We are a small workshop that builds fighting machines to order. One customer wants a wedge-shaped combat robot for the heavyweight class of a televised contest, where it must get under its opponents and throw them over.

1. Quantity: one robot a year.
2. Mass in fighting trim: no more than the class limit of 100 kg.
3. Size with the weapon shut, aerials included: within 1,200 mm long, 900 mm wide and 650 mm high, to suit the pit trolley.
4. It must throw a 100 kg opponent onto its back, at least four times in a five-minute fight.
5. Its front edge may stand no more than 3 mm above a flat floor.
6. Top speed of at least 15 km/h. It must still drive and turn with a 100 kg opponent resting on its front.
7. It must right itself when turned over, and drive on after a fall.
8. Halls are at 10 to 25 °C, with dust, debris and blows from every side.
9. Contest rules: 40 MHz radio control that stops everything when the signal is lost; a removable link that cuts all electric power; a weapon lock worked from beside the robot that holds the weapon's full force; any stored gas isolated and dumped from outside.
10. The pits offer mains charging and filled 2 kg CO2 bottles with a W21.8 x 1/14 outlet. The robot must be ready again 30 minutes after a fight.
11. Price: middle of the class. Spend on what wins fights, not on looks.
12. We have saws, lathes, a mill, welding sets and a 3D printer. Local firms cast, forge, mould, laser-cut, fold, grind, plate, heat-treat and make circuit boards.

**Design reasoning**

## What the throw demands

A resting opponent weighs 981 N. To turn it over I plan to raise its centre about 0.7 m: 100 × 9.81 × 0.7 = 690 J in roughly 0.2 s, or 3.4 kW. I take the peak force on the lip as 5.5 kN, an estimate to be tested. With the lip's working point 0.80 m from the hinge, that is 4.4 kN m.

| Choice | Taken | Alternative, and why it loses |
|---|---|---|
| Weapon power | CO2 ram, about 19 kg with its gas system | Geared motor: its reducer must pass 4.4 kN m in shocks and would outweigh ram and gas system together |
| Arm hinge | Over the tail, x = 830 mm from the lip | Mid-body, x = 485: the same 51° lifts the lip about 520 mm instead of 780 |
| Nose support | Two ball castors | Skids: 1.6 kN × 0.3 = 480 N of drag, more than the loaded wheels' 340 N of grip |
| Shell | 2 mm aluminium | Steel of that thickness weighs 2.9 times as much and adds over 10 kg |

## A long arm and a short ram

The scoop slopes at 48° and hangs on two cranked 50 x 50 x 2.5 mm box rails over the roof. The ram's foot is 186 mm from the hinge, so a 159 mm stroke opens the arm 51°, and the ram's lever stays between 163 and 186 mm.

A 100 mm bore gives 39.3 kN at 50 bar. Shut, that is 39.3 kN × 0.175 m = 6.9 kN m, or 8.6 kN at the lip before the arm's own weight. At 10 °C CO2 stands at about 45 bar, which still gives over 7 kN at the start of a throw; the force then falls as the gas expands. There is no regulator: a relief valve limits the system to 69 bar, above the bottle's pressure at 25 °C. All mounts are sized for the resulting 54 kN.

- Barrel: 6.9 MPa on 100/110 mm gives 73 MPa at the bore.
- Tie rods, with the piston against its last stop: 54 / 4 = 13.5 kN each; an M10 of grade 8.8 yields at 37 kN.
- Cross tube, 50 x 6: simply supported, 27 kN × 121 mm / 8.2 cm³ = 400 MPa, too much for S355. A welded web, 40 mm deep, and doublers at the legs bring it down to an estimated 280 MPa.
- Hinge shaft, 25 mm with a 12.7 mm bore: 26 kN on 360 mm² at each side is 72 MPa in shear.

## Stopping a missed shot

An unloaded arm would hit its end stop hard. Two elastic-cored nylon ropes come taut at 30° and should stop it by 44°. A rubber ring on the piston is the last stop. The left valve has a 3.5 mm orifice and fires first. The right one, with 6 mm, follows only if a switch on the barrel still finds the piston at home after 50 ms, which means that an opponent is on the lip. Self-righting opens both.

## Bringing the load to the floor

The shut arm stands on two levelling feet over rests on the frame posts. One turn of a foot moves the lip 3.6 mm, so the lip can be set 2.3 mm off the floor. From each post a strut runs down to a castor.

The castors stand 153 mm behind the lip's working point. In a throw, 5.5 kN × 0.153 m = 840 N m, while the robot's weight can resist at most 971 N × 0.59 m = 570 N m. The tail therefore kicks up. When it drops, two landing blocks meet the floor after the tyres have given 6 mm, which limits the load on the axles.

## Driving with an opponent aboard

Each side has a 750 W motor and two 3:1 chain stages. Rated wheel torque is 2.17 × 9 × 0.97 = 19 N m, and the peak is 55 N m. The peak gives 2 × 55 / 0.125 = 880 N, about all that tyres could grip with the robot's whole weight on them. At 3,300 rpm the 250 mm wheels run at 367 rpm, or 17 km/h. Each 20 mm axle runs in two cast-iron units of 6.6 kN static rating.

With an opponent on the lip I estimate 0.8 kN on each castor and only 380 N on the wheels. That leaves about 340 N of grip against 40 N of rolling drag.

## How one robot gets made

At one a year nothing earns a mould or a die. Sawn tube and laser-cut plate are welded in a jig.

| Pieces | Material | Process |
|---|---|---|
| Frame tubes, 25 x 25 x 1.5; posts 2.5 wall | S355 | sawn, drilled, welded |
| Rails, legs, cross tube | S355 | sawn, mitred, welded |
| Scoop; lugs, drive plates, ears | S355 | laser; the scoop folded |
| Lip, tail cover | wear steel 450 HB | laser; lip ground to 35° |
| Shell, nose cover | aluminium 5052 | laser, the shell folded and welded |
| Floor | aluminium 7075 | laser |
| Ram caps and piston | aluminium 7075 | milled, turned |
| Barrel | aluminium 6061 | tube, honed, hard-anodised |
| Rod, ram pins, hinge shaft, lock bar, axles | 42CrMo4 | turned; rod, shaft and axles ground |
| Hinge and rod bushes | phosphor bronze | turned |
| Manifold, valve block | aluminium 6061 | milled, tapped |

Welding moves bores, so the hinge lugs are reamed in line in the finished frame, and the bosses are bored in line in the finished arm. Spherical bearings at both ends of the ram take up what error remains.

Motors, chains, bearings, wheels, castors, valves, gas cylinders, batteries, speed controllers and receivers are bought.

## Gas, current and the lock

The bottle feeds a 3 litre buffer, so a shot does not wait for liquid to boil. Two DN12 hoses hang in free bows to the moving ram. A normally open valve vents the ram when power is lost. Two 12 V, 10 Ah batteries feed the controllers through a 150 A fuse and the removable link, by 16 mm² cable; motor leads are 10 mm². No cable crosses the arm's hinge.

A 16 mm bar slides in from the right flank through frame and arm. At 69 bar it takes 10.6 kN at each leg, and 10.6 kN × 11.5 mm / 402 mm³ = 300 MPa; quenched and tempered 42CrMo4 yields at 900. In a second pair of holes it props the arm 26° open.

## Assembly and the half hour between fights

The frame takes the castors and drive from below, then the fittings of the service panel and the fitted-out floor. Electronics, valves with the buffer, and the bench-tested ram follow from above. The shell is lowered over the lugs, and then the arm is pinned on.

Between fights, six screws free the tail cover, and the bottle is lifted 28 mm and drawn out. The batteries leave through the nose with the arm propped. Link, gauge and hand valves lie under one flap in the tail.

## Check against the brief

| Need | Verdict |
|---|---|
| One a year; middle price | Suits one-off work; not costed: the parts list must be priced before release |
| 100 kg | 99 kg estimated; to be tested on the scales |
| 1,200 x 900 x 650 mm | Met: about 1,054 x 795 x 568; under 820 wide with the transport chain on |
| Throw 100 kg | Force available at the start; the throw is to be tested |
| Four throws | To be tested. A full stroke takes 1.25 L × 155 g/L = 0.2 kg. With about 0.9 kg left as vapour in bottle and buffer, five remain on paper, fewer as the bottle cools. The pressure left for the fourth in a 10 °C hall must be worked out; if it gives under 5.5 kN at the lip, the valves must shut sooner or more gas be carried |
| Lip within 3 mm | Met: 2.3 mm |
| 15 km/h | 17 km/h at rated motor speed, but not shown for the castors: see below |
| Drive and turn loaded | To be tested; at most about 300 N of pull is left after drag |
| Five minutes of current | To be tested. Both motors at a rated 39 A use 6.5 Ah of a nominal 10, but lead-acid emptied in five minutes gives only about half its nominal charge. The two motors together may therefore average 5 Ah / 0.083 h = 60 A; if a fight takes more, the robot needs stronger batteries of the same size and weight |
| Self-righting, falls, blows | To be tested, once the roll over the tail is worked out |
| Dust, debris | Not shown: the roof's mouth is open and the fan-cooled controllers are uncovered. They need a cover that still lets air through |
| Radio, link, lock, gas rules | Provided for; signal loss to be tested. There is no charging socket, as its lead would stay live with the link out: the batteries are charged outside the robot, on a mains charger that goes with it |
| 30 minutes | To be tested. A 7 A charger would return 3.5 Ah at most in that time, so a second, charged pair of batteries goes with the robot and is swapped in, and eight screws under the floor hold their straps and stops. The union fits the pits' bottles; the buyer must say whether these measure 117 mm across and 400 mm up to the neck, as saddles and stops need, and have the bent tube without which a lying bottle gives liquid |

Weak spots that stay open:

- The mass has at most 1 kg to spare, so whatever the changes named here and in the table add must be saved on other pieces.
- At top speed the castor balls run at over twice the 2 m/s usual for such units, and a throw puts an estimated 4 kN on each, above the 350 kg rolling rating. Castors rated for both must be found.
- With the lip held fast at 69 bar, the legs reach about 350 MPa against a yield of 355. The estimate is no finer than that gap, so they need a thicker wall.
- A lip this low catches on raised floor seams. The buyer must say how high these stand, as the feet may raise the lip only to 3 mm.

design.py (build123d, millimetres) builds the pieces and their assembly, and ends with product, the parts list, where each made piece names the folder of its shop programs. Its other words: bodies: what moves as one, the first standing still; joins: how the copies of a body hold; joints: a tree, each at 0 in the pose drawn; stops: copies that meet at the end of a range; loops: pins that close a linkage; couples: gears, screws, belts and cables; rolls: how it runs on the floor; springs: their two ends; cables: drawn only; order: each copy with the way it comes from, and how far; show: about six seconds of the product at work; along: threaded on before the wire is fixed; yearly: how many are made in a year; spec: the ratings, loads, sizes and flows of such a product; drives: what moves each axis; tools: tool points with their payload. Part 1 of 5:

FILE: design.py
"""A heavyweight combat robot with a rear-hinged CO2 scoop flipper.

X runs from the lip to the tail, Y to the robot's right, Z up from the floor.
"""

import functools
import math

from build123d import *


X, Y, Z = Vector(1, 0, 0), Vector(0, 1, 0), Vector(0, 0, 1)
SIDES = (-1, 1)  # left, right
LOW = (Align.CENTER, Align.CENTER, Align.MIN)
HIGH = (Align.CENTER, Align.CENTER, Align.MAX)
CLEAR = {3: 3.4, 4: 4.5, 5: 5.5, 6: 6.6, 8: 9, 10: 11}  # clearance holes, ISO 273 medium
PITCH = {3: 0.5, 4: 0.7, 5: 0.8, 6: 1, 8: 1.25, 10: 1.5, 12: 1.75}  # coarse threads, ISO 261
EDGE_BREAK = 0.3  # on the cut edges of scoop, lip, rail ends, shell and tail cover
G14, G12, G34 = (13.157, 1.337), (20.955, 1.814), (26.441, 1.814)  # pipe threads, ISO 228: major diameter, pitch


def heading(degrees):
    """The direction in the robot's centre plane that lies so many degrees above the way to the tail."""
    return X.rotate(Axis.Y, -degrees)


# ---------------------------------------------------------------- arm and scoop
HINGE = Vector(830, 0, 395)
RAIL, RAIL_WALL, RAIL_CORNER = 50, 2.5, 4  # box section
RAIL_Y = 168
RAIL_TAIL = 32  # behind the hinge
RAIL_INNER, RAIL_OUTER = RAIL_Y - RAIL / 2, RAIL_Y + RAIL / 2
KNEE = Vector(380, 0, HINGE.Z + RAIL / 2)  # where the tops of rail and leg meet
SLOPE = 48
DOWN, OUT = heading(180 + SLOPE), heading(90 + SLOPE)  # down the scoop, and square out of its face
SCOOP_T = 2
SCOOP_TOP, SCOOP_FOOT = 132, 513  # down the slope from the knee
SCOOP_TOP_Y, SCOOP_FOOT_Y = 328, 371
CHEEK_FOLD = 84
CHEEK_TIP, CHEEK_HEEL = (10, 156), (306, 117)  # along the fold from its top, and back from it
LIP_TOP, LIP_TIP, LIP_Y = 481, 563, 326
LIP_T, LIP_LAND, LIP_BEVEL = 4, 1, 35
RIB_Y, RIB_T, RIB_DEEP, RIB_TOP = (-265, 0, 265), 3, 32, 145
EYE_DOWN = 50  # the ram's eye, on the legs' centre line
BEAM_D, BEAM_WALL = 50, 6  # the cross tube
WEB, WEB_FLAT, WEB_END = (216, 40, 8), 60, 10  # it holds the cross tube to 280 MPa with the ram stalled at the relief pressure
DOUBLER = (80, RAIL, 4)  # it spreads the cross tube's load over the leg's wall
EAR_T, EAR_R, EAR_REACH, EAR_HORN = 8, 22, 49, 6
FOOT, FOOT_L, FOOT_X = 30, 20, 485
FOOT_PAD, FOOT_STUD, FOOT_NUT = (30, 4), (10, 25), (16, 5)  # a turn of the pad moves the lip 3.6
FOOT_Y = RAIL_OUTER - FOOT / 2 - 2
SHAFT_D, SHAFT_END_D, SHAFT_END_L = 25, 20, 15
SHAFT_BORE = 12.7
PLAY = 0.1  # off a shaft that runs in a bush; pressing the bush in and plating the shaft take half of it
TIGHT = 0.05  # on a bush that is pressed in
BOSS_D, BOSS_PLAY, BOSS_BORE = 38, 0.2, 30
BUSH_FLANGE_D, BUSH_FLANGE_T = 38, 2.5
SHAFT_SHOULDER_Y = RAIL_OUTER + 0.5
WASHER_T, CLIP_WIRE, CLIP_HOLE = 3, 4, 4.5  # ISO 7089 M20 and DIN 11024
CLIP_Y = SHAFT_SHOULDER_Y + WASHER_T + CLIP_WIRE / 2
TAB_REACH, TAB_W, TAB_T, TAB_HOLE = 38, 22, 4, 12  # eyes for the return cords
CORD_D, HOOK_L, HOOK_GRIP, HOOK_R, HOOK_WIRE = 8, 48, 10, 10.5, 3.5
HOOK_CENTRE = TAB_HOLE / 2 - HOOK_WIRE / 2 - 0.25 + HOOK_R
ARM_TAB = (27, -17)  # down the leg and out of its face


def on_scoop(down, y=0, out=0):
    return KNEE + DOWN * down + Y * y + OUT * out


# ---------------------------------------------------------------- weapon lock and check ropes
LOCK = on_scoop(94, out=-106)
PROP = Vector(603, 0, 273)  # here the same bar lies under the barrel, and holds the arm 26 degrees open
LOCK_D, LOCK_HOLE, LOCK_NOSE = 16, 17, (6, 14)
LOCK_TIP_Y, LOCK_KNOB_Y = -174, 332
KNOB_D, KNOB_H, KNOB_THREAD, KNOB_RELIEF = 32, 29, (8, 14.5), (6, 2)  # DIN 319 C32
GROMMET = (20, 15, 25, 2)  # hole, bore, flange and its thickness
TONGUE_T, LOCK_R, TONGUE_ROOT = 5, 17.5, (32, 88)  # its root lies down the leg's back
TONGUE_Y = RAIL_INNER + RAIL_CORNER + TONGUE_T  # outer face
LOCK_PLATE_Z = (222, 316)  # on the post
LOCK_WINDOW = [(424, 266), (486, 236), (486, 298), (424, 286)]  # it saves mass
ROPE_Y, ROPE_D, ROPE_FLAT = 124, 20, (18, 8)  # as it is gathered, and as it lies flat in an eye
ROPE_PIN_D, ROPE_PIN_Y, ROPE_PIN_Z, ROPE_PIN_THREAD = 25, 113, 70, (12, 18)

# ---------------------------------------------------------------- shell, by its inside faces
SKIN = 2  # aluminium, to save mass
SKIRT_Z, WAIST_Z, ROOF_Z = 10, 103, 336
WALL_Y, ROOF_Y = 352, 310
NOSE_X, TAIL_X = 150, 1048
NOSE_BEHIND = 73  # the nose lies this far behind the legs' front faces
BROW_Z, BROW_X = 309, 453  # the facet between nose and roof
CREASE_X, CREASE_Z = 495, 118  # the side's long crease leaves the roof here and meets the tail here
CORNER = Vector(959, -260, 323)  # the roof's rear corner, folded down
FOLD_Y = 150  # where that fold meets the tail
KNUCKLE_Z = 212  # the tail is upright below this
MOUTH_X, MOUTH_END_X, MOUTH_Y = 325, 655, 120  # opening for ram, ropes and cords
SLOT_END_X, SLOT_Y = 748, 64  # the ram swings into this
TONGUE_MOUTH, ROPE_MOUTH = (420, 157), (512, 139)  # it is wider, up to these X, for tongues and ropes
ROOF_SCREW = Vector(772, -268, 0)
SKIRT_SCREW_X, ANCHOR_SCREW_X = 847, 258
END_SCREW_Y = 300
NOSE_DOOR, NOSE_DOOR_Z = (608, 214), 152  # the batteries slide forward and tilt out through this
TAIL_DOOR, TAIL_DOOR_Z = (530, 132), 114  # the bottle is lifted 28 and drawn out through this
TAIL_COVER, TAIL_SCREW_Y = (560, 180, 2), (-220, 0, 220)
DOOR_LAP, NOSE_COVER_T = 20, 1
WINDOW, WINDOW_UP = (250, 88), 61  # reach to link and gas valves, up the tail's slope

# ---------------------------------------------------------------- hinge lugs
LUG_T = 8
LUG_Y = RAIL_INNER - BUSH_FLANGE_T - 0.5  # outer face
LUG_CROWN, LUG_R = (820, 398), 39
LUG_FRONT_X, LUG_REAR_X = 736, 875  # at the roof
LUG_HEEL_X, LUG_HEEL_Z, LUG_SEAT_R = 850, 178, 46

# ---------------------------------------------------------------- aerials
AERIAL_D, AERIAL_Y = 6, -90
AERIAL_X = (676, 698)
AERIAL_BLOCK, AERIAL_BLOCK_AT = (56, 52, 8), Vector(690, -101, ROOF_Z + SKIN)
AERIAL_LEAN = {"Front": (39, 195, 115), "Rear": (21, 260, 125)}  # lean, radius, straight top

# ---------------------------------------------------------------- pit chain, DIN 5685-A 6 x 24
LINK_WIRE, LINK_PITCH, LINK_W = 6, 24, 20
CHAIN_STANDS = 9  # its middle, off what it lies on
CHAIN_SAG = ((-290, 486), (-200, 513), (-80, 528), (50, 533), (170, 530), (290, 514))  # y, and down the scoop
CHAIN_OVER = (455, 492)  # down the scoop, at the left and the right fold
ANCHOR = Vector(232, 388, 44)  # the tensioner's axis, at the anchor's front face
ANCHOR_T, ANCHOR_W = 4, 18
TENSIONER_EYE, TENSIONER_TAIL = 26, 20  # from the anchor to where the shackle's pin bears, and to the thread's end
SHACKLE_WIRE, SHACKLE_W, SHACKLE_L = 5, 10, 20  # D-shackle, inside

# ---------------------------------------------------------------- frame and floor
TUBE, TUBE_WALL, TUBE_CORNER = 25, 1.5, 3
POST_WALL = 2.5  # the check ropes pull beside the posts, and bend them
RIVET_NUT_HOLE, RIVET_NUT_HEAD = 9, 1.5  # M6 blind rivet nuts
CLINCH = {4: (5.4, 7.9, 2), 6: (8.7, 11, 4)}  # self-clinching nuts: hole, body, height
CLINCH_HOLE = CLINCH[6][0]
PLATE_T = 4  # drive and bearing plates
CASTOR_BALL, CASTOR_CUP, CASTOR_RIM, CASTOR_LIP, CASTOR_OUT = 30, (45, 23), (55, 2.8), 3.6, 13.8  # ball castor 30; it takes 0.8 kN under an opponent, and 4 kN in a throw
CASTOR_SEAT_D, CASTOR_BORE, CASTOR_VENT = 52, (45.1, 25), 18  # the bore leaves room for retaining compound
LANDING, LANDING_BEVEL = (40, 25, 12), 30  # they meet the floor once the tyres have given 6, with 6 kN on each
FRAME_Z = 18
TUBE_Z, FRAME_TOP = FRAME_Z + TUBE / 2, FRAME_Z + TUBE
FRAME_Y, FRAME_FRONT, FRAME_REAR = WALL_Y - RIVET_NUT_HEAD, NOSE_X + RIVET_NUT_HEAD, TAIL_X - RIVET_NUT_HEAD
MEMBER_X = (FRAME_FRONT + TUBE / 2, FOOT_X, 893, FRAME_REAR - TUBE / 2)
FLOOR_SCREW_X, FLOOR_SCREW_Y = (310, 400, 640, 970), (-260, -90, 90, 260)  # along the side members, along the cross members
CASTOR_X = FRAME_FRONT + 5 + CASTOR_SEAT_D / 2  # the end member's front wall runs on past the seat
FLOOR_T, FLOOR_GAP = 2, 4  # the gap lies round castor seats and landing blocks
FLOOR_TOP = FRAME_Z - RIVET_NUT_HEAD
FLOOR_Z = FLOOR_TOP - FLOOR_T
ROOF_BAR_W, ROOF_BAR = 10, 16
ROOF_BAR_X = FOOT_X - (TUBE + ROOF_BAR_W) / 2
STAY_W, STAY_T = 30, 3
DRIVE_PLATE_TOP, CHORD_END_X = 300, 765
FRAME_TAB = Vector(695, 0, 160)  # from here the cords pass the end of the roof's mouth at full swing
POST_Y = LUG_Y + TUBE / 2  # castor, strut, tie, post, top chord and drive plate form one truss
STRUT_SLOPE, TIE_T = 41.5, 3
ROPE_PIN = Vector(FOOT_X + (TUBE + ROPE_PIN_D) / 2, 0, ROPE_PIN_Z)  # against the post's back
HOOP, HOOP_Y, HOOP_TOP = 20, 285, 202  # the frame round the tail door, on which the bottle's armour lies
HOOP_X, HOOP_Z = FRAME_REAR - HOOP / 2, HOOP_TOP - HOOP / 2
BRACE_Y = LUG_Y - LUG_T + HOOP / 2
DUMP_TAB, DUMP_REACH, DUMP_HOLE = (34, 26, 8), 19, 20

# ---------------------------------------------------------------- ram, along its axis from the foot pin
RAM_FOOT = Vector(714, 0, 249)
RAM_EYE = on_scoop(EYE_DOWN, out=-RAIL / 2)
RAM_L, RAM_WAY = (RAM_EYE - RAM_FOOT).length, (RAM_EYE - RAM_FOOT).normalized()
CRADLE_WAY = heading(-42)  # against the ram's mean thrust
CRADLE_D, CRADLE_WALL, CRADLE_REACH = 70, 4, 59  # 250 MPa with the ram stalled at the relief pressure
CRADLE = RAM_FOOT + CRADLE_WAY * CRADLE_REACH
BORE, STROKE = 100, 159
BAR, RELIEF_BAR = 50, 69  # CO2 stands at 50 bar at 14 C and at 57 at 20 C; the relief valve holds it to 69, or 54 kN, which all mounts bear
BARREL_D = 110
CAP, CAP_CORNER, TIE_ROD_SPACING, TIE_ROD_L = 112, 12, 88, 285
CAP_BACK, CAP_FACE, SPIGOT_L = 28, 60, 12  # rear cap
PORT_AT, PORT_DRILL, THROAT_D = 44, 19, 40
O_RING, O_RING_GROOVE = (94, 3), (95, 4)  # bore and cord; groove diameter and width
PISTON_AT, PISTON_L, PISTON_D = CAP_FACE + SPIGOT_L + 3, 38, 99.5  # the feet land 3 before the piston would
SEAL_AT, SEAL_GROOVE = 5, (85, 11)  # U-cup 85 x 100 x 10
GUIDE_AT, GUIDE_GROOVE = 22, (97, 9.7)  # guide tape 9.5 x 1.5
STOP_RING = (68, 36, 10)  # ends the stroke 10 short of the front cap
MAGNET, SWITCH_L = (96, 72, 4), 26  # they tell the board whether the piston has left
GLAND_AT = PISTON_AT + PISTON_L + STROKE + STOP_RING[2]
GLAND_SPIGOT, GLAND_T, GLAND_BOSS = 8, 16, (50, 10)
BREATHER_D, BREATHER_R = 10, 41
ROD_D, ROD_BUSH, WIPER = 30, (36, 25), (40, 5)
STUD, STUD_L, STUD_RELIEF = (20, 1.5), 17, (17.5, 3)  # M20 x 1.5, with thread lock at both ends
EYE_W, EYE_R, EYE_L = 26, 22, 47
ROD_L = round(RAM_L - EYE_L - PISTON_AT - PISTON_L, 1)
PIN_D, PIN_HEAD = 20, (28, 4)
EYE_BORE, BALL_RING_W, BALL_D, BALL_W, BALL_NECK = 35, 12, 29, 24, 24.2  # spherical plain bearing GEM 20 ES, ISO 12240-1
EAR_Y = EYE_W / 2 + 1 + EAR_T
CIRCLIP_GROOVE = (19, 1.3)  # DIN 471 20 x 1.2

# ---------------------------------------------------------------- gas system
MANIFOLD, MANIFOLD_X, GALLERY_D, GALLERY_BACK = (40, 228, 36), 287, 16, 25  # the gallery lies 25 from the ports' face
PILLAR_L, VESSEL_D, LINING_T, LINING_SQUEEZE = 70, 117, 3.5, 0.7
GAS_Z = FLOOR_TOP + PILLAR_L + MANIFOLD[2] / 2
VALVE_Y, VALVE_L, NIPPLE_HEX, TEE_L = 84, 65, 8, 45
ORIFICES = (3.5, 6)  # left and right nipple; a miss gets only the first, and so leaves the robot on its wheels
TOP_PORT_Y, PILLAR_X, PILLAR_Y, PLUG_TAP = 45, 14, 45, 15
BUFFER_L, BUFFER_CLAMP_X = 410, (440, 650)
BOTTLE_L, BOTTLE_X, BOTTLE_NECK_Y = 400, sum(MEMBER_X[2:]) / 2, 191
SADDLE_Y, SADDLE_W, SADDLE_T, SADDLE_HALF, SADDLE_WRAP, SADDLE_BEND = (-150, 60), 25, 3, 81, 50, 6  # it wraps 50 degrees each way
SADDLE_LINING, WEBBING_T, END_PLATE_T, BUCKLE = 3, 1.5, 2, (48, 30, 12)
SADDLE_R, SADDLE_Z = VESSEL_D / 2 + SADDLE_LINING - LINING_SQUEEZE + SADDLE_T / 2, FRAME_TOP + RIVET_NUT_HEAD + SADDLE_T / 2  # on its centre line
BOTTLE_Z = SADDLE_Z - SADDLE_BEND + (SADDLE_R + SADDLE_BEND) * math.cos(math.radians(SADDLE_WRAP))
STOP_PAD, STOP_PLAY = (80, HOOP, 5), 1
BOTTLE_STOP_Y = (BOTTLE_NECK_Y - BOTTLE_L - STOP_PLAY, BOTTLE_NECK_Y - 14.5)  # the pads' faces, at its base and its shoulder
PANEL_RECESS, PANEL_UP, PANEL_H, PANEL_T = 66, 55, 84, 2
BLOCK, BLOCK_Y, BLOCK_PORT, BLOCK_SCREW = (64, 40, 30), 38, 10, 13  # valve block; its ports and screws from its middle
BALL_VALVE_L = 46
DUMP_Y = BLOCK_Y - BLOCK[0] / 2 - BALL_VALVE_L - 21  # where the dump valve's elbow goes through the panel

# ---------------------------------------------------------------- drive
WHEEL_D, WHEEL_W, WHEEL_Y, AXLE_X = 250, 50, 250, 770
AXLE_D, AXLE_PLAY = 20, 0.02
KEY, KEY_DEEP = 6, 3.5  # DIN 6885
SMALL, LARGE = 12, 36  # teeth, in both stages
CHAIN_06B = dict(pitch=9.525, roller=6.35, inside=5.72, wide=13.5, high=8.2, tooth=5.3, links=52)  # ISO 606
CHAIN_08B = dict(pitch=12.7, roller=8.51, inside=7.75, wide=17, high=11.8, tooth=7.2, links=50)
FIRST_Y, SECOND_Y = 120, 190  # planes of the two chains
FIRST_HUB, SECOND_HUB = 20, 28
COUNTER_Z, MOTOR_WAY = 90, 115
MOTOR_D, MOTOR_L, MOTOR_SHAFT, MOTOR_SPIGOT, MOTOR_SCREWS = 108, 145, 12, 28, 80
BEARING_BOLTS = 71
BEARING_SIZES = {"counter": (8, 27.5, 25, 15, 20), "axle": (11, 33, 27, 19, 25)}  # flange and its radius, boss radius and height, inner ring
INNER_Y, OUTER_Y = LUG_Y + PLATE_T, FRAME_Y - TUBE - PLATE_T  # the faces that the bearings sit on
TAKE_UP = 6  # slots for chain tension

# ---------------------------------------------------------------- electrics
BATTERY, BATTERY_Y, TERMINAL_X, TERMINAL_H = (150, 69, 130), 260, 62, 3  # YT12B case, 12 V 10 Ah
BATTERY_X = FOOT_X - (TUBE + BATTERY[0]) / 2  # against the cross member
STRAP_W, STRAP_FOOT, PAD_T, PAD_SQUEEZE, MAT_T = 50, 24, 5, 1, 3
STOP_L, STOP_T = 30, 3
MOUNT_H = 15
TRAY, TRAY_X, TRAY_Y, MOUNT_GRID = (256, 102, 2), 340, -163, (236, 87)
TRAY_TOP = FLOOR_TOP + MOUNT_H + TRAY[2]
CONTROLLER_X, CONTROLLER_POST = (434, 370), (18, 33, 22)  # left, right; the posts' places and height
BOARD, BOARD_X, BOARD_HOLES = (84, 90, 1.6), 286, (75, 81)
BOARD_PILLAR, GUARD_PILLAR, GUARD = 10, 25, (90, 96, 2)
VALVE_PLUG_X, VALVE_PITCH, LAMP_PLUG_X, PLUG_Y, SWITCH_PLUG = -7, 3.96, 21, 38, (-36, 23)  # on the board; one latching plug serves all three valves
SUPPLY_PLUG, CONTROLLER_PLUGS, RECEIVER_PLUGS = (35, 20), ((36, -14), (36, -27)), ((-36, -22), (-36, -9), (-36, 5))
RECEIVER, RECEIVER_X = (28, 36, 18), 228
FUSE_BAR_T, FUSE_REACH, LEAD_FUSE, BOARD_FUSE_AT = 2.5, 35, (34, 14, 20), Vector(352, -98, FLOOR_TOP)
LINK_Y, LINK_BODY, LINK_SCREWS = -99, (48, 22), 44
LAMP_AT = (-22, 30)  # on the panel
FLAP, FLAP_HINGE_UP, FINGER_HOLE = (280, 100, 3), 112, 20
LEAF, LEAF_T, LEAF_SCREW, KNUCKLE_D = 40, 5, 12.5, 11  # the flap's hinge; its screws lie this far from its middle, both ways
TIE_W, TIE_STRAP, BUNDLE_D = 4.8, 1.2, 21  # cable ties


# ================================================================ helpers
def at(origin, z=Z, x=None):
    """A place whose Z and X axes point the given ways."""
    return Location(Plane(Vector(origin), x_dir=x, z_dir=z))


def upright(y):
    """The place of a plate that is drawn in X and Z, with its right face at y."""
    return at((0, y, 0), -Y, X)


def paired(outer, thickness):
    """The places of such a plate on the left and on the right, by its outer face."""
    return [upright(thickness - outer), upright(outer)]


def across(point, side):
    """A point of the left side, on that side."""
    return Vector(point.X, -side * point.Y, point.Z)


def plane_of(a, b, c):
    return Plane(a, x_dir=b - a, z_dir=(b - a).cross(c - a))


def meet(plane, point, way):
    """Where the line from point along way cuts the plane."""
    return point + way * ((plane.origin - point).dot(plane.z_dir) / way.dot(plane.z_dir))


def clipped(corners, point, inward):
    """What is left of a polygon on the inward side of a line."""
    kept = []
    for a, b in zip(corners, corners[1:] + corners[:1]):
        from_a, from_b = (a - point).dot(inward), (b - point).dot(inward)
        if from_a >= 0:
            kept.append(a)
        if from_a * from_b < 0:
            kept.append(a + (b - a) * (from_a / (from_a - from_b)))
    return kept


def break_edges(edges, thickness, size, seams=()):
    """Chamfers the long cut edges of a sheet. Round holes stay square, and so do the roots of the seams, each a row of corners."""
    if size:
        roots = [Wire.make_polygon(seam, close=False) for seam in seams]
        chamfer([e for e in edges if e.length > 4 * thickness and not e.is_closed and all(root.distance_to(e @ 0.5) > size for root in roots)], size)


def folded(facets, thickness, radius, inside, inward=False, edge=0, seams=()):
    """One sheet, folded on the brake along the edges that its facets share.

    The facets are flat polygons with sharp corners; the metal lies outside them, seen from the point inside, unless it is to lie inward. Edge: the break on its outline.
    """
    middles = [sum(f, Vector()) / len(f) for f in facets]
    normals = [plane_of(f[0], f[1], m).z_dir for f, m in zip(facets, middles)]
    normals = [n if (n.dot(m - inside) > 0) != inward else -n for n, m in zip(normals, middles)]
    flats, bends = [list(f) for f in facets], []
    for j in range(len(facets)):
        for i in range(j):
            shared = [p for p in facets[i] if any((p - q).length < 1e-6 for q in facets[j])]
            if len(shared) == 2:
                line = Axis(shared[0], shared[1] - shared[0])
                into = {k: line.direction.cross(normals[k]) for k in (i, j)}
                into = {k: w if w.dot(middles[k] - shared[0]) > 0 else -w for k, w in into.items()}
                angle = normals[i].get_angle(normals[j])
                reach = -radius if into[j].dot(normals[i]) < 0 else radius + thickness  # from the facet to the bend's axis
                setback = abs(reach) * math.tan(math.radians(angle / 2))
                starts = {k: shared[0] + into[k] * setback for k in (i, j)}
                for k in (i, j):
                    flats[k] = clipped(flats[k], starts[k], into[k])
                bends.append((i, line.direction, starts, into, reach, angle))
    with BuildPart() as sheet:
        for k, (corners, normal) in enumerate(zip(flats, normals)):
            with BuildPart() as flat:
                extrude(Face(Wire.make_polygon(corners)), thickness, dir=normal)
                break_edges([e for e in flat.edges() if all((e @ 0.5 - starts[k]).dot(into[k]) > 1e-6 for _, _, starts, into, *_ in bends if k in starts)], thickness, edge, seams)
        for i, along, starts, into, reach, angle in bends:
            spans = [[(p - starts[k]).dot(along) for p in flats[k] if abs((p - starts[k]).dot(into[k])) < 1e-6] for k in starts]
            a, b = starts[i] + along * max(map(min, spans)), starts[i] + along * min(map(max, spans))
            edge = Face(Wire.make_polygon([a, b, b + normals[i] * thickness, a + normals[i] * thickness]))
            revolve(edge, Axis(a + normals[i] * reach, (normals[i] * reach).cross(into[i])), angle)
    return sheet.part


def box_tube(size, wall, corner, length, start=0, end=0):
    """Square tube along X from 0 to length on its centre line. A mitre moves an end along X by its tangent times Z."""
    with BuildPart() as tube:
        with BuildSketch(Plane.YZ.offset(-size)):
            RectangleRounded(size, size, corner)
            RectangleRounded(size - 2 * wall, size - 2 * wall, corner - wall, mode=Mode.SUBTRACT)
        extrude(amount=length + 2 * size)
        split(bisect_by=Plane((0, 0, 0), z_dir=heading(-start)))
        split(bisect_by=Plane((length, 0, 0), z_dir=-heading(-end)))
    return tube.part


def turned(*profile):
    """A round piece about Z from its half section of (diameter, z) corners."""
    with BuildPart() as piece:
        with BuildSketch(Plane.XZ):
            Polygon(*[(d / 2, z) for d, z in profile], align=None)
        revolve(axis=Axis.Z)
    return piece.part


def sleeve(outer, bore, length, edge=0.5):
    """A plain bush along Z with all four edges chamfered."""
    return turned((bore + 2 * edge, 0), (outer - 2 * edge, 0), (outer, edge), (outer, length - edge), (outer - 2 * edge, length), (bore + 2 * edge, length), (bore, length - edge), (bore, edge))


def xz(point):
    return point.X, point.Z


def tangent_point(start, way, centre, radius):
    """Where a straight edge from that point runs into a circle."""
    ray = Vector(start) - Vector(centre)
    return Vector(centre) + ray.normalized().rotate(Axis.Z, way * math.degrees(math.acos(radius / ray.length))) * radius


def lobe(centre, radius, *corners):
    """A circle, drawn out to these corners, which run counter-clockwise."""
    with BuildSketch() as outline:
        with Locations(centre):
            Circle(radius)
        Polygon(tangent_point(corners[0], -1, centre, radius), *map(Vector, corners), tangent_point(corners[-1], 1, centre, radius), align=None)
    return outline.sketch


# ================================================================ arm and scoop
MITRE = SLOPE / 2
CRANK = KNEE + Vector(RAIL / 2 * math.tan(math.radians(MITRE)), 0, -RAIL / 2)  # the knee, on the centre line
RAIL_L = HINGE.X + RAIL_TAIL - CRANK.X
LEG_FOOT = on_scoop(LIP_TOP, out=-RAIL / 2)
LEG_L = (CRANK - LEG_FOOT).length
CROSS_TUBE = RAM_EYE + DOWN * EAR_REACH
BEAM_Y = RAIL_INNER - DOUBLER[2]
FOOT_Z = HINGE.Z - RAIL / 2 - FOOT_L
FOLD_TOP, FOLD_FOOT = on_scoop(SCOOP_TOP, -SCOOP_TOP_Y), on_scoop(SCOOP_FOOT, -SCOOP_FOOT_Y)
FOLD = (FOLD_FOOT - FOLD_TOP).normalized()
CHEEK = Plane(FOLD_TOP, x_dir=FOLD, z_dir=OUT.rotate(Axis(FOLD_TOP, FOLD), -CHEEK_FOLD))  # the left cheek's inside


def tab_pair(side):
    """The holes of the tabs on arm and frame between which a cord runs, and the way from the first to the second."""
    top, bottom = on_scoop(ARM_TAB[0], side * (RAIL_INNER - TAB_REACH), ARM_TAB[1]), FRAME_TAB + Y * side * (LUG_Y - TAB_REACH)
    return top, bottom, Vector(bottom.X - top.X, 0, bottom.Z - top.Z).normalized()


def cord_ends(side):
    top, bottom, way = tab_pair(side)
    return top + way * (HOOK_L - HOOK_GRIP), bottom - way * (HOOK_L - HOOK_GRIP)


def make_rail():
    with BuildPart() as rail:
        add(box_tube(RAIL, RAIL_WALL, RAIL_CORNER, RAIL_L, start=-MITRE))
        chamfer(rail.faces().sort_by(Axis.X)[-1].edges(), EDGE_BREAK)
        with Locations(at((RAIL_L - RAIL_TAIL, 0, 0), Y)):  # the hinge boss is welded in here
            Cylinder(BOSS_D / 2, 2 * RAIL, mode=Mode.SUBTRACT)
    return rail.part


def make_leg():
    return box_tube(RAIL, RAIL_WALL, RAIL_CORNER, LEG_L, end=MITRE)


def make_scoop(edge=EDGE_BREAK):
    """The face and both cheeks, of one blank."""
    back = CHEEK.y_dir if CHEEK.y_dir.dot(OUT) < 0 else -CHEEK.y_dir
    cheek = [FOLD_TOP, FOLD_FOOT, *(FOLD_TOP + FOLD * along + back * deep for along, deep in (CHEEK_HEEL, CHEEK_TIP))]
    face = [FOLD_TOP, FOLD_FOOT, across(FOLD_FOOT, 1), across(FOLD_TOP, 1)]
    with BuildPart() as scoop:
        add(folded([face, cheek, [across(p, 1) for p in cheek]], SCOOP_T, 2 * SCOOP_T, inside=on_scoop(SCOOP_TOP, out=-100), edge=edge))
        with BuildSketch(Plane(on_scoop(LIP_TOP), x_dir=DOWN, z_dir=OUT)):  # the lip is let in flush
            Rectangle(LIP_TIP - LIP_TOP, 2 * LIP_Y, align=(Align.MIN, Align.CENTER))
        extrude(amount=SCOOP_T, mode=Mode.SUBTRACT)
    return scoop.part


def make_lip():
    """Drawn with its front face on Z = 0 and its edge along Y at X = 0."""
    with BuildPart() as lip:
        with BuildSketch():
            Rectangle(LIP_TIP - LIP_TOP, 2 * LIP_Y, align=(Align.MIN, Align.CENTER))
        extrude(amount=LIP_T)
        split(bisect_by=Plane((0, 0, LIP_LAND), z_dir=-heading(90 + LIP_BEVEL)))  # ground bevel underneath
        chamfer(lip.edges().filter_by(lambda e: abs(e.center().Y) > LIP_Y - 1 and e.length > LIP_T) + lip.edges().group_by(Axis.X)[0].sort_by(Axis.Z)[0], EDGE_BREAK)
    return lip.part


def make_lip_bar():
    return box_tube(TUBE, TUBE_WALL, TUBE_CORNER, 2 * (LIP_Y - TUBE))


def make_rib():
    length = LIP_TOP - RIB_TOP
    with BuildPart() as rib:
        with BuildSketch():
            Polygon((0, 0), (length, 0), (length, 6), (length / 3, RIB_DEEP), (0, TUBE), align=None)
        extrude(amount=RIB_T)
    return rib.part


def round_tube(d, wall, half):
    with BuildPart() as tube:
        with BuildSketch():
            Circle(d / 2)
            Circle(d / 2 - wall, mode=Mode.SUBTRACT)
        extrude(amount=half, both=True)
    return tube.part


def make_cross_tube():
    return round_tube(BEAM_D, BEAM_WALL, BEAM_Y)


def make_web():
    """It stiffens the cross tube against the ram, and its ends keep the rope loops in their places."""
    half = [(WEB[0] / 2, 0), (WEB[0] / 2, WEB_END), (WEB_FLAT / 2, WEB[1])]
    with BuildPart() as web:
        with BuildSketch():
            Polygon(*half, *[(-x, y) for x, y in half[::-1]], align=None)
        extrude(amount=WEB[2])
    return web.part


def make_doubler():
    with BuildPart() as doubler:
        with BuildSketch():
            RectangleRounded(*DOUBLER[:2], 12)
            Circle(BEAM_D / 2 - BEAM_WALL - 2, mode=Mode.SUBTRACT)
        extrude(amount=DOUBLER[2])
    return doubler.part


def ear(tube, reach):
    """A pair wraps half of its tube and takes a ram pin at the origin."""
    horn = tube / 2 + EAR_HORN
    with BuildPart() as plate:
        with BuildSketch():
            add(lobe((0, 0), EAR_R, (reach, -horn), (reach, horn)))
            with Locations((reach, 0)):
                Circle(tube / 2, mode=Mode.SUBTRACT)
        extrude(amount=EAR_T)
        Hole(PIN_D / 2)
    return plate.part


def make_arm_ear():
    return ear(BEAM_D, EAR_REACH)


def make_cord_tab():
    with BuildPart() as tab:
        with BuildSketch():
            Circle(TAB_W / 2)
            Rectangle(TAB_REACH, TAB_W, align=(Align.MIN, Align.CENTER))
            Circle(TAB_HOLE / 2, mode=Mode.SUBTRACT)
        extrude(amount=TAB_T / 2, both=True)
    return tab.part


def make_hook():
    """A bought wire hook with a ferrule for the cord; Z runs from the tab's hole along the pull, and it is open toward X."""
    with BuildPart() as hook:
        with BuildSketch(Plane.YZ):
            with Locations((0, HOOK_CENTRE + HOOK_R)):
                Circle(HOOK_WIRE / 2)
        revolve(axis=Axis((0, 0, HOOK_CENTRE), -Y), revolution_arc=288)
        add(turned((0, 22), (5, 22), (5, 26), (13, 36), (13, HOOK_L), (CORD_D, HOOK_L), (CORD_D, HOOK_L - HOOK_GRIP), (0, HOOK_L - HOOK_GRIP)))
    return hook.part


def make_cord():
    """Cut to 285, so that it still pulls when the arm is shut."""
    with BuildPart() as cord:
        Cylinder(CORD_D / 2, (cord_ends(1)[1] - cord_ends(1)[0]).length, align=LOW)
    return cord.part


def make_foot():
    """Square bar along Z, tapped for its pad."""
    with BuildPart() as foot:
        Box(FOOT, FOOT, FOOT_L, align=LOW)
        Hole(FOOT_STUD[0] / 2)
    return foot.part


def make_foot_pad():
    """A bought steel levelling foot with two spanner flats: the shut stop, which sets the lip's height."""
    (d, high), (stud_d, long) = FOOT_PAD, FOOT_STUD
    with BuildPart() as pad:
        add(turned((0, 0), (d - 2, 0), (d, 1), (d, high), (stud_d, high), (stud_d, high + long - 0.6), (stud_d - 1.2, high + long), (0, high + long)))
        Box(d + 1, d - 3, high + long, align=LOW, mode=Mode.INTERSECT)
    return pad.part


def make_foot_nut():
    """ISO 4035."""
    with BuildPart() as nut:
        add(hexagon(FOOT_NUT[0], 0, FOOT_NUT[1]))
        Hole(FOOT_STUD[0] / 2)
    return nut.part


def make_hinge_boss():
    return sleeve(BOSS_D - BOSS_PLAY, BOSS_BORE, RAIL)


def make_hinge_bush():
    """Its flange is the thrust washer between rail and lug."""
    outer, end = BOSS_BORE + TIGHT, RAIL - 1
    return turned((SHAFT_D + 1, -BUSH_FLANGE_T), (BUSH_FLANGE_D, -BUSH_FLANGE_T), (BUSH_FLANGE_D, 0), (outer, 0), (outer, end - 1), (outer - 1, end),
                  (SHAFT_D + 1, end), (SHAFT_D, end - 0.5), (SHAFT_D, 0.5 - BUSH_FLANGE_T))


def make_hinge_shaft():
    d, shoulder, end = SHAFT_D - PLAY, SHAFT_SHOULDER_Y, SHAFT_SHOULDER_Y + SHAFT_END_L
    half = [(d, shoulder - 1), (d - 1, shoulder), (SHAFT_END_D, shoulder), (SHAFT_END_D, end - 1), (SHAFT_END_D - 2, end), (SHAFT_BORE, end)]
    with BuildPart() as shaft:
        add(turned(*[(d, -z) for d, z in half[::-1]], *half))
        with Locations(at((0, 0, -CLIP_Y), X), at((0, 0, CLIP_Y), X)):  # for the R-clips
            Cylinder(CLIP_HOLE / 2, SHAFT_D, mode=Mode.SUBTRACT)
    return shaft.part


def make_r_clip():
    """DIN 11024, 4 mm, on a 20 mm pin along Z; its loop lies toward -X."""
    grip, loop, bend = (SHAFT_END_D + CLIP_WIRE) / 2 + 0.05, 2.4 * CLIP_WIRE, 2 * CLIP_WIRE
    y = 3.2 * CLIP_WIRE
    x = math.sqrt((grip + bend) ** 2 - y ** 2)
    back = -x - math.sqrt((bend + loop) ** 2 - (y - loop) ** 2)
    f, g, tip = loop / (loop + bend), grip / (grip + bend), 78 + back - loop - CLIP_WIRE / 2
    with BuildPart() as clip:
        with BuildLine() as wire:
            Line((tip, 0), (back, 0))
            a = TangentArc((back, 0), (back + f * (-x - back), loop + f * (y - loop)), tangent=(-1, 0))
            b = TangentArc(a @ 1, (-g * x, g * y), tangent=a % 1)
            c = TangentArc(b @ 1, (g * x, g * y), tangent=b % 1)
            TangentArc(c @ 1, (x + 0.77 * bend, y - 0.64 * bend), tangent=c % 1)
        with BuildSketch(Plane((tip, 0, 0), z_dir=-X)):
            Circle(CLIP_WIRE / 2)
        sweep(path=wire.line)
    return clip.part


# ================================================================ weapon lock and check ropes
LOCK_L = LOCK_KNOB_Y - LOCK_TIP_Y
KNOB_STUD = KNOB_THREAD[1] - 1
ROPE_PIN_L = POST_Y + TUBE / 2 - ROPE_PIN_Y
ROPE_WAY = (ROPE_PIN - CROSS_TUBE).normalized()


def make_lock_tongue():
    with BuildPart() as tongue:
        with BuildSketch():
            add(lobe(xz(LOCK), LOCK_R, *[xz(on_scoop(down, out=-RAIL)) for down in TONGUE_ROOT]))
            with Locations(xz(LOCK)):
                Circle(LOCK_HOLE / 2, mode=Mode.SUBTRACT)
        extrude(amount=TONGUE_T)
    return tongue.part


def make_lock_plate():
    """It is lapped on strut and post."""
    (low, high), back = LOCK_PLATE_Z, FOOT_X + TUBE / 2
    with BuildPart() as plate:
        with BuildSketch():
            add(lobe(xz(LOCK), LOCK_R, (back - TUBE, low), (back, low), (back, high)))
            add(windows(LOCK_WINDOW), mode=Mode.SUBTRACT)
            with Locations(xz(LOCK)):
                Circle(LOCK_HOLE / 2, mode=Mode.SUBTRACT)
        extrude(amount=PLATE_T)
    return plate.part


def make_lock_bar():
    """Along Z from its tapered nose to the knob's stud."""
    (tip, taper), (neck, wide), stud_d, end = LOCK_NOSE, KNOB_RELIEF, KNOB_THREAD[0], LOCK_L + KNOB_STUD
    return turned((0, 0), (tip, 0), (LOCK_D, taper), (LOCK_D, LOCK_L), (neck, LOCK_L), (neck, LOCK_L + wide), (stud_d, LOCK_L + wide), (stud_d, end - 1), (stud_d - 2, end), (0, end))


def make_lock_knob():
    with BuildPart() as knob:
        with Locations((0, 0, KNOB_H - KNOB_D / 2)):
            Sphere(KNOB_D / 2)
        split(bisect_by=Plane.XY)
        Cylinder(KNOB_THREAD[0] / 2, KNOB_THREAD[1] + 1, align=LOW, mode=Mode.SUBTRACT)
    return knob.part


def make_grommet():
    """It guides the lock bar through the flank, whose outside is Z = 0, and grips it."""
    hole, bore, flange, t = GROMMET
    half = [(hole, 0), (flange, 0), (flange, t / 2), (flange - t, t), (bore + 1, t), (bore, t - 0.5)]
    return turned(*half, *[(d, -SKIN - z) for d, z in half[::-1]])


def make_rope_pin():
    """Along Z from its free end."""
    thread, deep = ROPE_PIN_THREAD
    return turned((0, deep + 4), (thread - PITCH[thread], deep + 4), (thread - PITCH[thread], deep), (thread, deep), (thread, 0), (ROPE_PIN_D, 0), (ROPE_PIN_D, ROPE_PIN_L), (0, ROPE_PIN_L))


def throat(d):
    """How far a rope's eye reaches from the middle of what it lies round."""
    return d + ROPE_FLAT[1] + 3


def rope_ends(side):
    return CROSS_TUBE + Y * side * ROPE_Y + ROPE_WAY * throat(BEAM_D), ROPE_PIN + Y * side * ROPE_Y - ROPE_WAY * throat(ROPE_PIN_D)


def rope_eye(d):
    """A sewn eye round a tube along Z, which pulls toward X."""
    wide, t = ROPE_FLAT
    with BuildPart() as eye:
        with BuildSketch():
            add(lobe((0, 0), d / 2 + t, (throat(d), -t), (throat(d), t)))
            add(lobe((0, 0), d / 2, (throat(d) - 2 * t, 0)), mode=Mode.SUBTRACT)
        extrude(amount=wide / 2, both=True)
    return eye.part


def make_rope_loop():
    """The rope's upper eye."""
    return rope_eye(BEAM_D)


def make_rope_eye():
    return rope_eye(ROPE_PIN_D)


def make_check_rope():
    """Hollow nylon braid, 537 between the centres, which an elastic core gathers, so that it never hangs slack.

    It is taut at 30 degrees. The pair stops the worst shot, 2.3 kJ when an opponent slips off, at 44 degrees with 21 kN each. Its folds are left out
    """
    long, end = (rope_ends(1)[1] - rope_ends(1)[0]).length, 2 * ROPE_FLAT[1] - 2
    return turned((0, 0), (end, 0), (ROPE_D, 20), (ROPE_D, long - 20), (end, long), (0, long))


# ================================================================ shell
INSIDE = Vector(600, 0, 150)
NOSE = Plane(on_scoop(0, out=-NOSE_BEHIND), x_dir=Y, z_dir=OUT)
FLANK = plane_of(Vector(0, -WALL_Y, WAIST_Z), Vector(1, -WALL_Y, WAIST_Z), Vector(0, -ROOF_Y, ROOF_Z))
KNUCKLE = Vector(TAIL_X, 0, KNUCKLE_Z)
UP_TAIL = Vector(CORNER.X - TAIL_X, 0, CORNER.Z - KNUCKLE_Z).normalized()
TAIL_SLOPE = Plane(KNUCKLE, x_dir=Y, z_dir=Y.cross(UP_TAIL))
# corners of the left side, from the nose round to the tail
NOSE_FOOT = Vector(NOSE_X, -WALL_Y, SKIRT_Z)
CHIN = meet(NOSE, NOSE_FOOT, Z)
WAIST_FRONT = meet(NOSE, Vector(0, -WALL_Y, WAIST_Z), X)
BROW = meet(FLANK, meet(NOSE, Z * BROW_Z, X), Y)
ROOF_FRONT = Vector(BROW_X, -ROOF_Y, ROOF_Z)
CREASE_TOP = Vector(CREASE_X, -ROOF_Y, ROOF_Z)
CREASE_END = meet(FLANK, Vector(TAIL_X, 0, CREASE_Z), Y)
HAUNCH = meet(plane_of(CREASE_TOP, CREASE_END, CORNER), KNUCKLE, Y)
WAIST_REAR = Vector(TAIL_X, -WALL_Y, WAIST_Z)
TAIL_FOOT = Vector(TAIL_X, -WALL_Y, SKIRT_Z)
FOLD_END = meet(TAIL_SLOPE, Vector(0, -FOLD_Y, ROOF_Z), X)
SHOULDER = plane_of(CREASE_TOP, CORNER, FOLD_END)  # the roof's folded corner
SIDE_SEAM = [NOSE_FOOT, CHIN, WAIST_FRONT, BROW, ROOF_FRONT, CREASE_TOP, CORNER, HAUNCH, CREASE_END, WAIST_REAR, TAIL_FOOT]
SHELL_SEAMS = [SIDE_SEAM, [across(p, 1) for p in SIDE_SEAM], [BROW, across(BROW, 1)], [CORNER, FOLD_END, across(FOLD_END, 1), across(CORNER, 1)]]  # welded from outside
NOSE_DOOR_AT = Plane(meet(NOSE, Z * NOSE_DOOR_Z, X), x_dir=Y, z_dir=OUT)
TAIL_DOOR_AT = Plane((TAIL_X, 0, TAIL_DOOR_Z), x_dir=Y, z_dir=X)
WINDOW_AT = TAIL_SLOPE.shift_origin(KNUCKLE + UP_TAIL * WINDOW_UP)


def both_sides(*corners):
    """The facet that spans from these corners of the left side to their twins."""
    return [*corners, *(across(p, 1) for p in corners[::-1])]


def door_screws(door):
    """Three screws above and three below an opening."""
    return [Pos(x * (door[0] / 2 - 20), y * (door[1] + DOOR_LAP) / 2) for y in (-1, 1) for x in (-1, 0, 1)]


def roof_screw(side):
    return at(across(meet(SHOULDER, ROOF_SCREW, Z), side), across(SHOULDER.z_dir, side))


def corner_screw(side):
    return at(across(meet(FLANK, Vector(ROOF_BAR_X, 0, ROOF_Z - ROOF_BAR / 2 + 1), Y), side), across(FLANK.z_dir, side))


def aerial_screws():
    return [Pos(AERIAL_BLOCK_AT + Vector(x * (AERIAL_BLOCK[0] / 2 - 9), -12, 0)) for x in (-1, 1)]


def tail_screws():
    return [at((FRAME_REAR, y, z), X) for z in (TUBE_Z, HOOP_Z) for y in TAIL_SCREW_Y]


def grommet_seats():
    """On the outside of the right flank: for the bar as lock, and as prop."""
    return [at(across(meet(FLANK.offset(SKIN / 2), point, Y) + FLANK.z_dir * SKIN / 2, 1), across(FLANK.z_dir, 1)) for point in (LOCK, PROP)]


def make_roof(edge=EDGE_BREAK):
    """Roof and brow, of one blank."""
    shoulder = [CREASE_TOP, CORNER, FOLD_END]
    facets = [both_sides(ROOF_FRONT, CREASE_TOP, FOLD_END), shoulder, [across(p, 1) for p in shoulder], both_sides(BROW, ROOF_FRONT)]
    brow = plane_of(Vector(BROW.X, 0, BROW.Z), Vector(BROW_X, 0, ROOF_Z), ROOF_FRONT)
    with BuildPart() as roof:
        add(folded(facets, SKIN, SKIN, INSIDE, edge=edge, seams=SHELL_SEAMS))
        with BuildSketch(Plane.XY.offset(ROOF_Z + SKIN)) as mouth:
            with Locations((MOUTH_X, 0)):
                for x, y in (ROPE_MOUTH, (MOUTH_END_X, MOUTH_Y), (SLOT_END_X, SLOT_Y)):
                    Rectangle(x - MOUTH_X, 2 * y, align=(Align.MIN, Align.CENTER))
            fillet(mouth.vertices().filter_by(lambda v: v.X > BROW_X), 8)
        extrude(amount=BROW_Z - ROOF_Z - 3 * SKIN, mode=Mode.SUBTRACT)
        with BuildSketch(brow):
            Rectangle(2 * (TONGUE_MOUTH[0] - BROW.X) / brow.x_dir.X, 2 * TONGUE_MOUTH[1])
        extrude(amount=2 * SKIN, both=True, mode=Mode.SUBTRACT)
        break_edges(roof.edges().filter_by(lambda e: e.center().X < SLOT_END_X + 1 and abs(e.center().Y) < TONGUE_MOUTH[1] + 1), SKIN, edge)  # round the mouth
        with BuildSketch(Plane.XY.offset(ROOF_Z)):
            with Locations(*[((LUG_FRONT_X + LUG_REAR_X) / 2, side * (LUG_Y - LUG_T / 2)) for side in SIDES]):
                RectangleRounded(LUG_REAR_X - LUG_FRONT_X + 5, LUG_T + 3, 1.5)
            with Locations(*[(x, AERIAL_Y) for x in AERIAL_X]):  # keep the aerial leads off the metal
                Circle(AERIAL_D)
            with Locations(*[(p.position.X, p.position.Y) for p in aerial_screws()]):
                Circle(CLEAR[4] / 2)
        extrude(amount=SKIN, mode=Mode.SUBTRACT)
        break_edges(roof.edges(Select.LAST), SKIN, edge)
        with Locations(*map(roof_screw, SIDES)):
            Cylinder(CLEAR[6] / 2 + 0.5, 3 * SKIN, mode=Mode.SUBTRACT)
    return roof.part


def make_nose(edge=EDGE_BREAK):
    """The bulkhead behind the scoop, with the front of the mouth."""
    with BuildPart() as nose:
        add(folded([both_sides(CHIN, WAIST_FRONT, BROW), both_sides(NOSE_FOOT, CHIN)], SKIN, SKIN, INSIDE, edge=edge, seams=SHELL_SEAMS))
        with BuildSketch(NOSE.shift_origin(Vector(BROW.X, 0, BROW.Z))):
            RectangleRounded(2 * TONGUE_MOUTH[1], 2 * (BROW.X - MOUTH_X) / -DOWN.X, 8)
        with BuildSketch(NOSE_DOOR_AT):
            RectangleRounded(*NOSE_DOOR, 8)
            with Locations(*door_screws(NOSE_DOOR)):
                Circle(CLINCH_HOLE / 2)
        extrude(amount=SKIN, mode=Mode.SUBTRACT)
        break_edges(nose.edges(Select.LAST).filter_by(lambda e: e.center().X < MOUTH_X or abs(e.center().Y) < TONGUE_MOUTH[1] + 1), SKIN, edge)  # round door and mouth
        with Locations(*[at((NOSE_X, side * END_SCREW_Y, TUBE_Z), X) for side in SIDES]):
            Cylinder(CLEAR[6] / 2 + 0.5, 3 * SKIN, mode=Mode.SUBTRACT)
    return nose.part


def side_panel(side, edge):
    """Upright skirt, leaning flank, and the haunch beyond the long crease."""
    facets = [[WAIST_FRONT, WAIST_REAR, CREASE_END, CREASE_TOP, ROOF_FRONT, BROW], [NOSE_FOOT, TAIL_FOOT, WAIST_REAR, WAIST_FRONT, CHIN], [CREASE_TOP, CREASE_END, HAUNCH, CORNER]]
    with BuildPart() as panel:
        add(folded([[across(p, side) for p in facet] for facet in facets], SKIN, SKIN, INSIDE, edge=edge, seams=SHELL_SEAMS))
        with Locations(*[at((x, side * WALL_Y, TUBE_Z), Y) for x in (SKIRT_SCREW_X, ANCHOR_SCREW_X)]):
            Cylinder(CLEAR[6] / 2 + 0.5, 3 * SKIN, mode=Mode.SUBTRACT)
        with Locations(corner_screw(side)):
            Cylinder(CLEAR[5] / 2 + 0.25, 3 * SKIN, mode=Mode.SUBTRACT)
    return panel.part


def make_left_side(edge=EDGE_BREAK):
    return side_panel(-1, edge)


def make_right_side(edge=EDGE_BREAK):
    with BuildPart() as panel:
        add(side_panel(1, edge))
        with Locations(*grommet_seats()):
            Cylinder(GROMMET[0] / 2, 3 * SKIN, mode=Mode.SUBTRACT)
    return panel.part


def make_tail(edge=EDGE_BREAK):
    with BuildPart() as tail:
        add(folded([both_sides(TAIL_FOOT, WAIST_REAR, CREASE_END, HAUNCH), both_sides(HAUNCH, CORNER, FOLD_END)], SKIN, SKIN, INSIDE, edge=edge, seams=SHELL_SEAMS))
        with BuildSketch(TAIL_DOOR_AT):
            RectangleRounded(*TAIL_DOOR, 15)
            with Locations(*[(side * END_SCREW_Y, TUBE_Z - TAIL_DOOR_Z) for side in SIDES], *[(p.position.Y, p.position.Z - TAIL_DOOR_Z) for p in tail_screws()]):
                Circle(CLEAR[6] / 2 + 0.5)
        extrude(amount=SKIN, mode=Mode.SUBTRACT)
        break_edges(tail.edges(Select.LAST), SKIN, edge)
        with BuildSketch(WINDOW_AT):
            RectangleRounded(*WINDOW, 10)
            with Locations(*[(side * LEAF_SCREW, FLAP_HINGE_UP + LEAF_SCREW - WINDOW_UP) for side in SIDES]):
                Circle(CLEAR[4] / 2)
        extrude(amount=SKIN, mode=Mode.SUBTRACT)
        break_edges(tail.edges(Select.LAST), SKIN, edge)
    return tail.part


def make_nose_cover():
    """It only keeps dirt out: the scoop lies over it."""
    with BuildPart() as cover:
        with BuildSketch():
            RectangleRounded(NOSE_DOOR[0] + DOOR_LAP, NOSE_DOOR[1] + 2 * DOOR_LAP, 12)
            with Locations(*door_screws(NOSE_DOOR)):
                Circle(CLEAR[6] / 2 + 0.2, mode=Mode.SUBTRACT)
        extrude(amount=NOSE_COVER_T)
    return cover.part

def make_tail_cover(edge=EDGE_BREAK):
    """The bottle's armour: wear plate, borne all round by the hoop and the tail member."""
    with BuildPart() as cover:
        with BuildSketch():
            RectangleRounded(*TAIL_COVER[:2], 12)
            with Locations(*[(y, way * (HOOP_Z - TUBE_Z) / 2) for y in TAIL_SCREW_Y for way in SIDES]):
                Circle(CLEAR[6] / 2 + 0.2, mode=Mode.SUBTRACT)
        extrude(amount=TAIL_COVER[2])
        break_edges(cover.edges(), TAIL_COVER[2], edge)
    return cover.part


def make_flap():
    """Clear, so that lamp and gauge can be read through it."""
    with BuildPart() as flap:
        with BuildSketch():
            RectangleRounded(*FLAP[:2], 10)
            with Locations(*[(side * LEAF_SCREW, FLAP_HINGE_UP - LEAF_SCREW - WINDOW_UP) for side in SIDES]):
                Circle(CLEAR[4] / 2, mode=Mode.SUBTRACT)
            with Locations((0, FINGER_HOLE - FLAP[1] / 2)):
                Circle(FINGER_HOLE / 2, mode=Mode.SUBTRACT)
        extrude(amount=FLAP[2])
    return flap.part


def hinge_leaf(way, start, end):
    """Half of a bought friction hinge whose axis is X, with its barrel from start to end. The fixed half (1) has the pin."""
    r, middle = KNUCKLE_D / 2, (start + end) / 2
    with BuildPart() as leaf:
        with BuildSketch(Plane.XY.offset(-r)):
            with Locations((0, way * (LEAF / 2 + r + 0.5) / 2)):
                RectangleRounded(LEAF, LEAF / 2 - r - 0.5, 1.5)
            with Locations((middle, way * r)):
                Rectangle(end - start, r + 3)
        extrude(amount=LEAF_T)
        with Locations(*[(side * LEAF_SCREW, way * LEAF_SCREW, LEAF_T - r) for side in SIDES]):
            CounterSinkHole(4.3 / 2, 8.6 / 2, counter_sink_angle=90)
        with Locations(at((middle, 0, 0), X)):
            Cylinder(r, end - start)
        with Locations(at((0, 0, 0), X)):
            Cylinder(2.5 if way > 0 else 2.52, LEAF, mode=Mode.ADD if way > 0 else Mode.SUBTRACT)
    return leaf.part


def make_fixed_leaf():
    return hinge_leaf(1, -LEAF / 2, 4.8)


def make_moving_leaf():
    return hinge_leaf(-1, 5, LEAF / 2)


def make_hinge_packer():
    """It raises the fixed leaf to the flap's face."""
    with BuildPart() as packer:
        with BuildSketch():
            RectangleRounded(LEAF, LEAF - 2 * LEAF_SCREW, 2)
            with GridLocations(2 * LEAF_SCREW, 0, 2, 1):
                Circle(CLEAR[4] / 2, mode=Mode.SUBTRACT)
        extrude(amount=FLAP[2])
    return packer.part


def make_aerial_block():
    with BuildPart() as block:
        with BuildSketch():
            RectangleRounded(*AERIAL_BLOCK[:2], 4)
        extrude(amount=AERIAL_BLOCK[2])
        with Locations(*[Vector(x, AERIAL_Y, AERIAL_BLOCK_AT.Z) - AERIAL_BLOCK_AT for x in AERIAL_X]):
            Hole(AERIAL_D / 2 - 0.1)
        with Locations(*[p.position - AERIAL_BLOCK_AT for p in aerial_screws()]):
            Hole(CLEAR[4] / 2)
    return block.part


def aerial(lean, radius, top):
    """A nylon tube round the aerial wire, which leans forward under its own weight."""
    with BuildPart() as tube:
        with BuildLine(Plane.XZ) as path:
            root = Line((0, 0), (0, 2 * AERIAL_BLOCK[2]))
            bow = JernArc((0, 2 * AERIAL_BLOCK[2]), (0, 1), radius, lean)
            Line(bow @ 1, bow @ 1 + bow % 1 * top)
        with BuildSketch():
            Circle(AERIAL_D / 2)
            Circle(AERIAL_D / 2 - 1.5, mode=Mode.SUBTRACT)
        sweep(path=path.line)
    return tube.part


def make_front_aerial():
    return aerial(*AERIAL_LEAN["Front"])


def make_rear_aerial():
    return aerial(*AERIAL_LEAN["Rear"])


# ================================================================ pit chain
def chain_joints():
    """Where link bears on link: from the left shackle over the cheek, across the scoop and back to the right one."""
    stand = SCOOP_T + CHAIN_STANDS
    halves = []
    for side, over in zip(SIDES, CHAIN_OVER):
        end = Vector(ANCHOR.X - TENSIONER_EYE - SHACKLE_L + 1, -ANCHOR.Y, ANCHOR.Z)
        fold = FOLD_TOP + FOLD * ((over - SCOOP_TOP) / FOLD.dot(DOWN))
        cheek = meet(CHEEK, fold + (end - fold) * 0.2, CHEEK.z_dir) + CHEEK.z_dir * stand
        round_fold = [fold + OUT.rotate(Axis(fold, FOLD), -CHEEK_FOLD * k / 4) * (stand + 3.8) for k in (4, 3, 2, 1, 0)]
        halves.append([across(p, side) for p in (end, end - X * 25 + Z * 3, cheek, *round_fold)])
    way = halves[0] + [on_scoop(down, y, stand) for y, down in CHAIN_SAG] + halves[1][::-1]
    way = [a + (b - a) * (k / 200) for a, b in zip(way, way[1:]) for k in range(200)] + way[-1:]

    def stepped(pitch):
        joints = [way[0]]
        for point in way:
            if (point - joints[-1]).length >= pitch:
                joints.append(joints[-1] + (point - joints[-1]).normalized() * pitch)
        return joints

    runs = [stepped(LINK_PITCH - 0.6 - 0.02 * k) for k in range(50)]  # the links lie a little slack
    joints = min((run for run in runs if len(run) % 2 == 0), key=lambda run: (run[-1] - way[-1]).length)
    return joints[:-1] + way[-1:]


@functools.cache
def link_places():
    joints, places = chain_joints(), []
    for k, (a, b) in enumerate(zip(joints, joints[1:])):
        along, middle = (b - a).normalized(), (a + b) / 2
        under = OUT * abs(along.Y) + Y * math.copysign(1 - abs(along.Y), middle.Y)  # square to what the link lies on
        places.append(at(middle, under - along * under.dot(along), along) * Rot(-45 if k % 2 else 45, 0, 0))
    return places
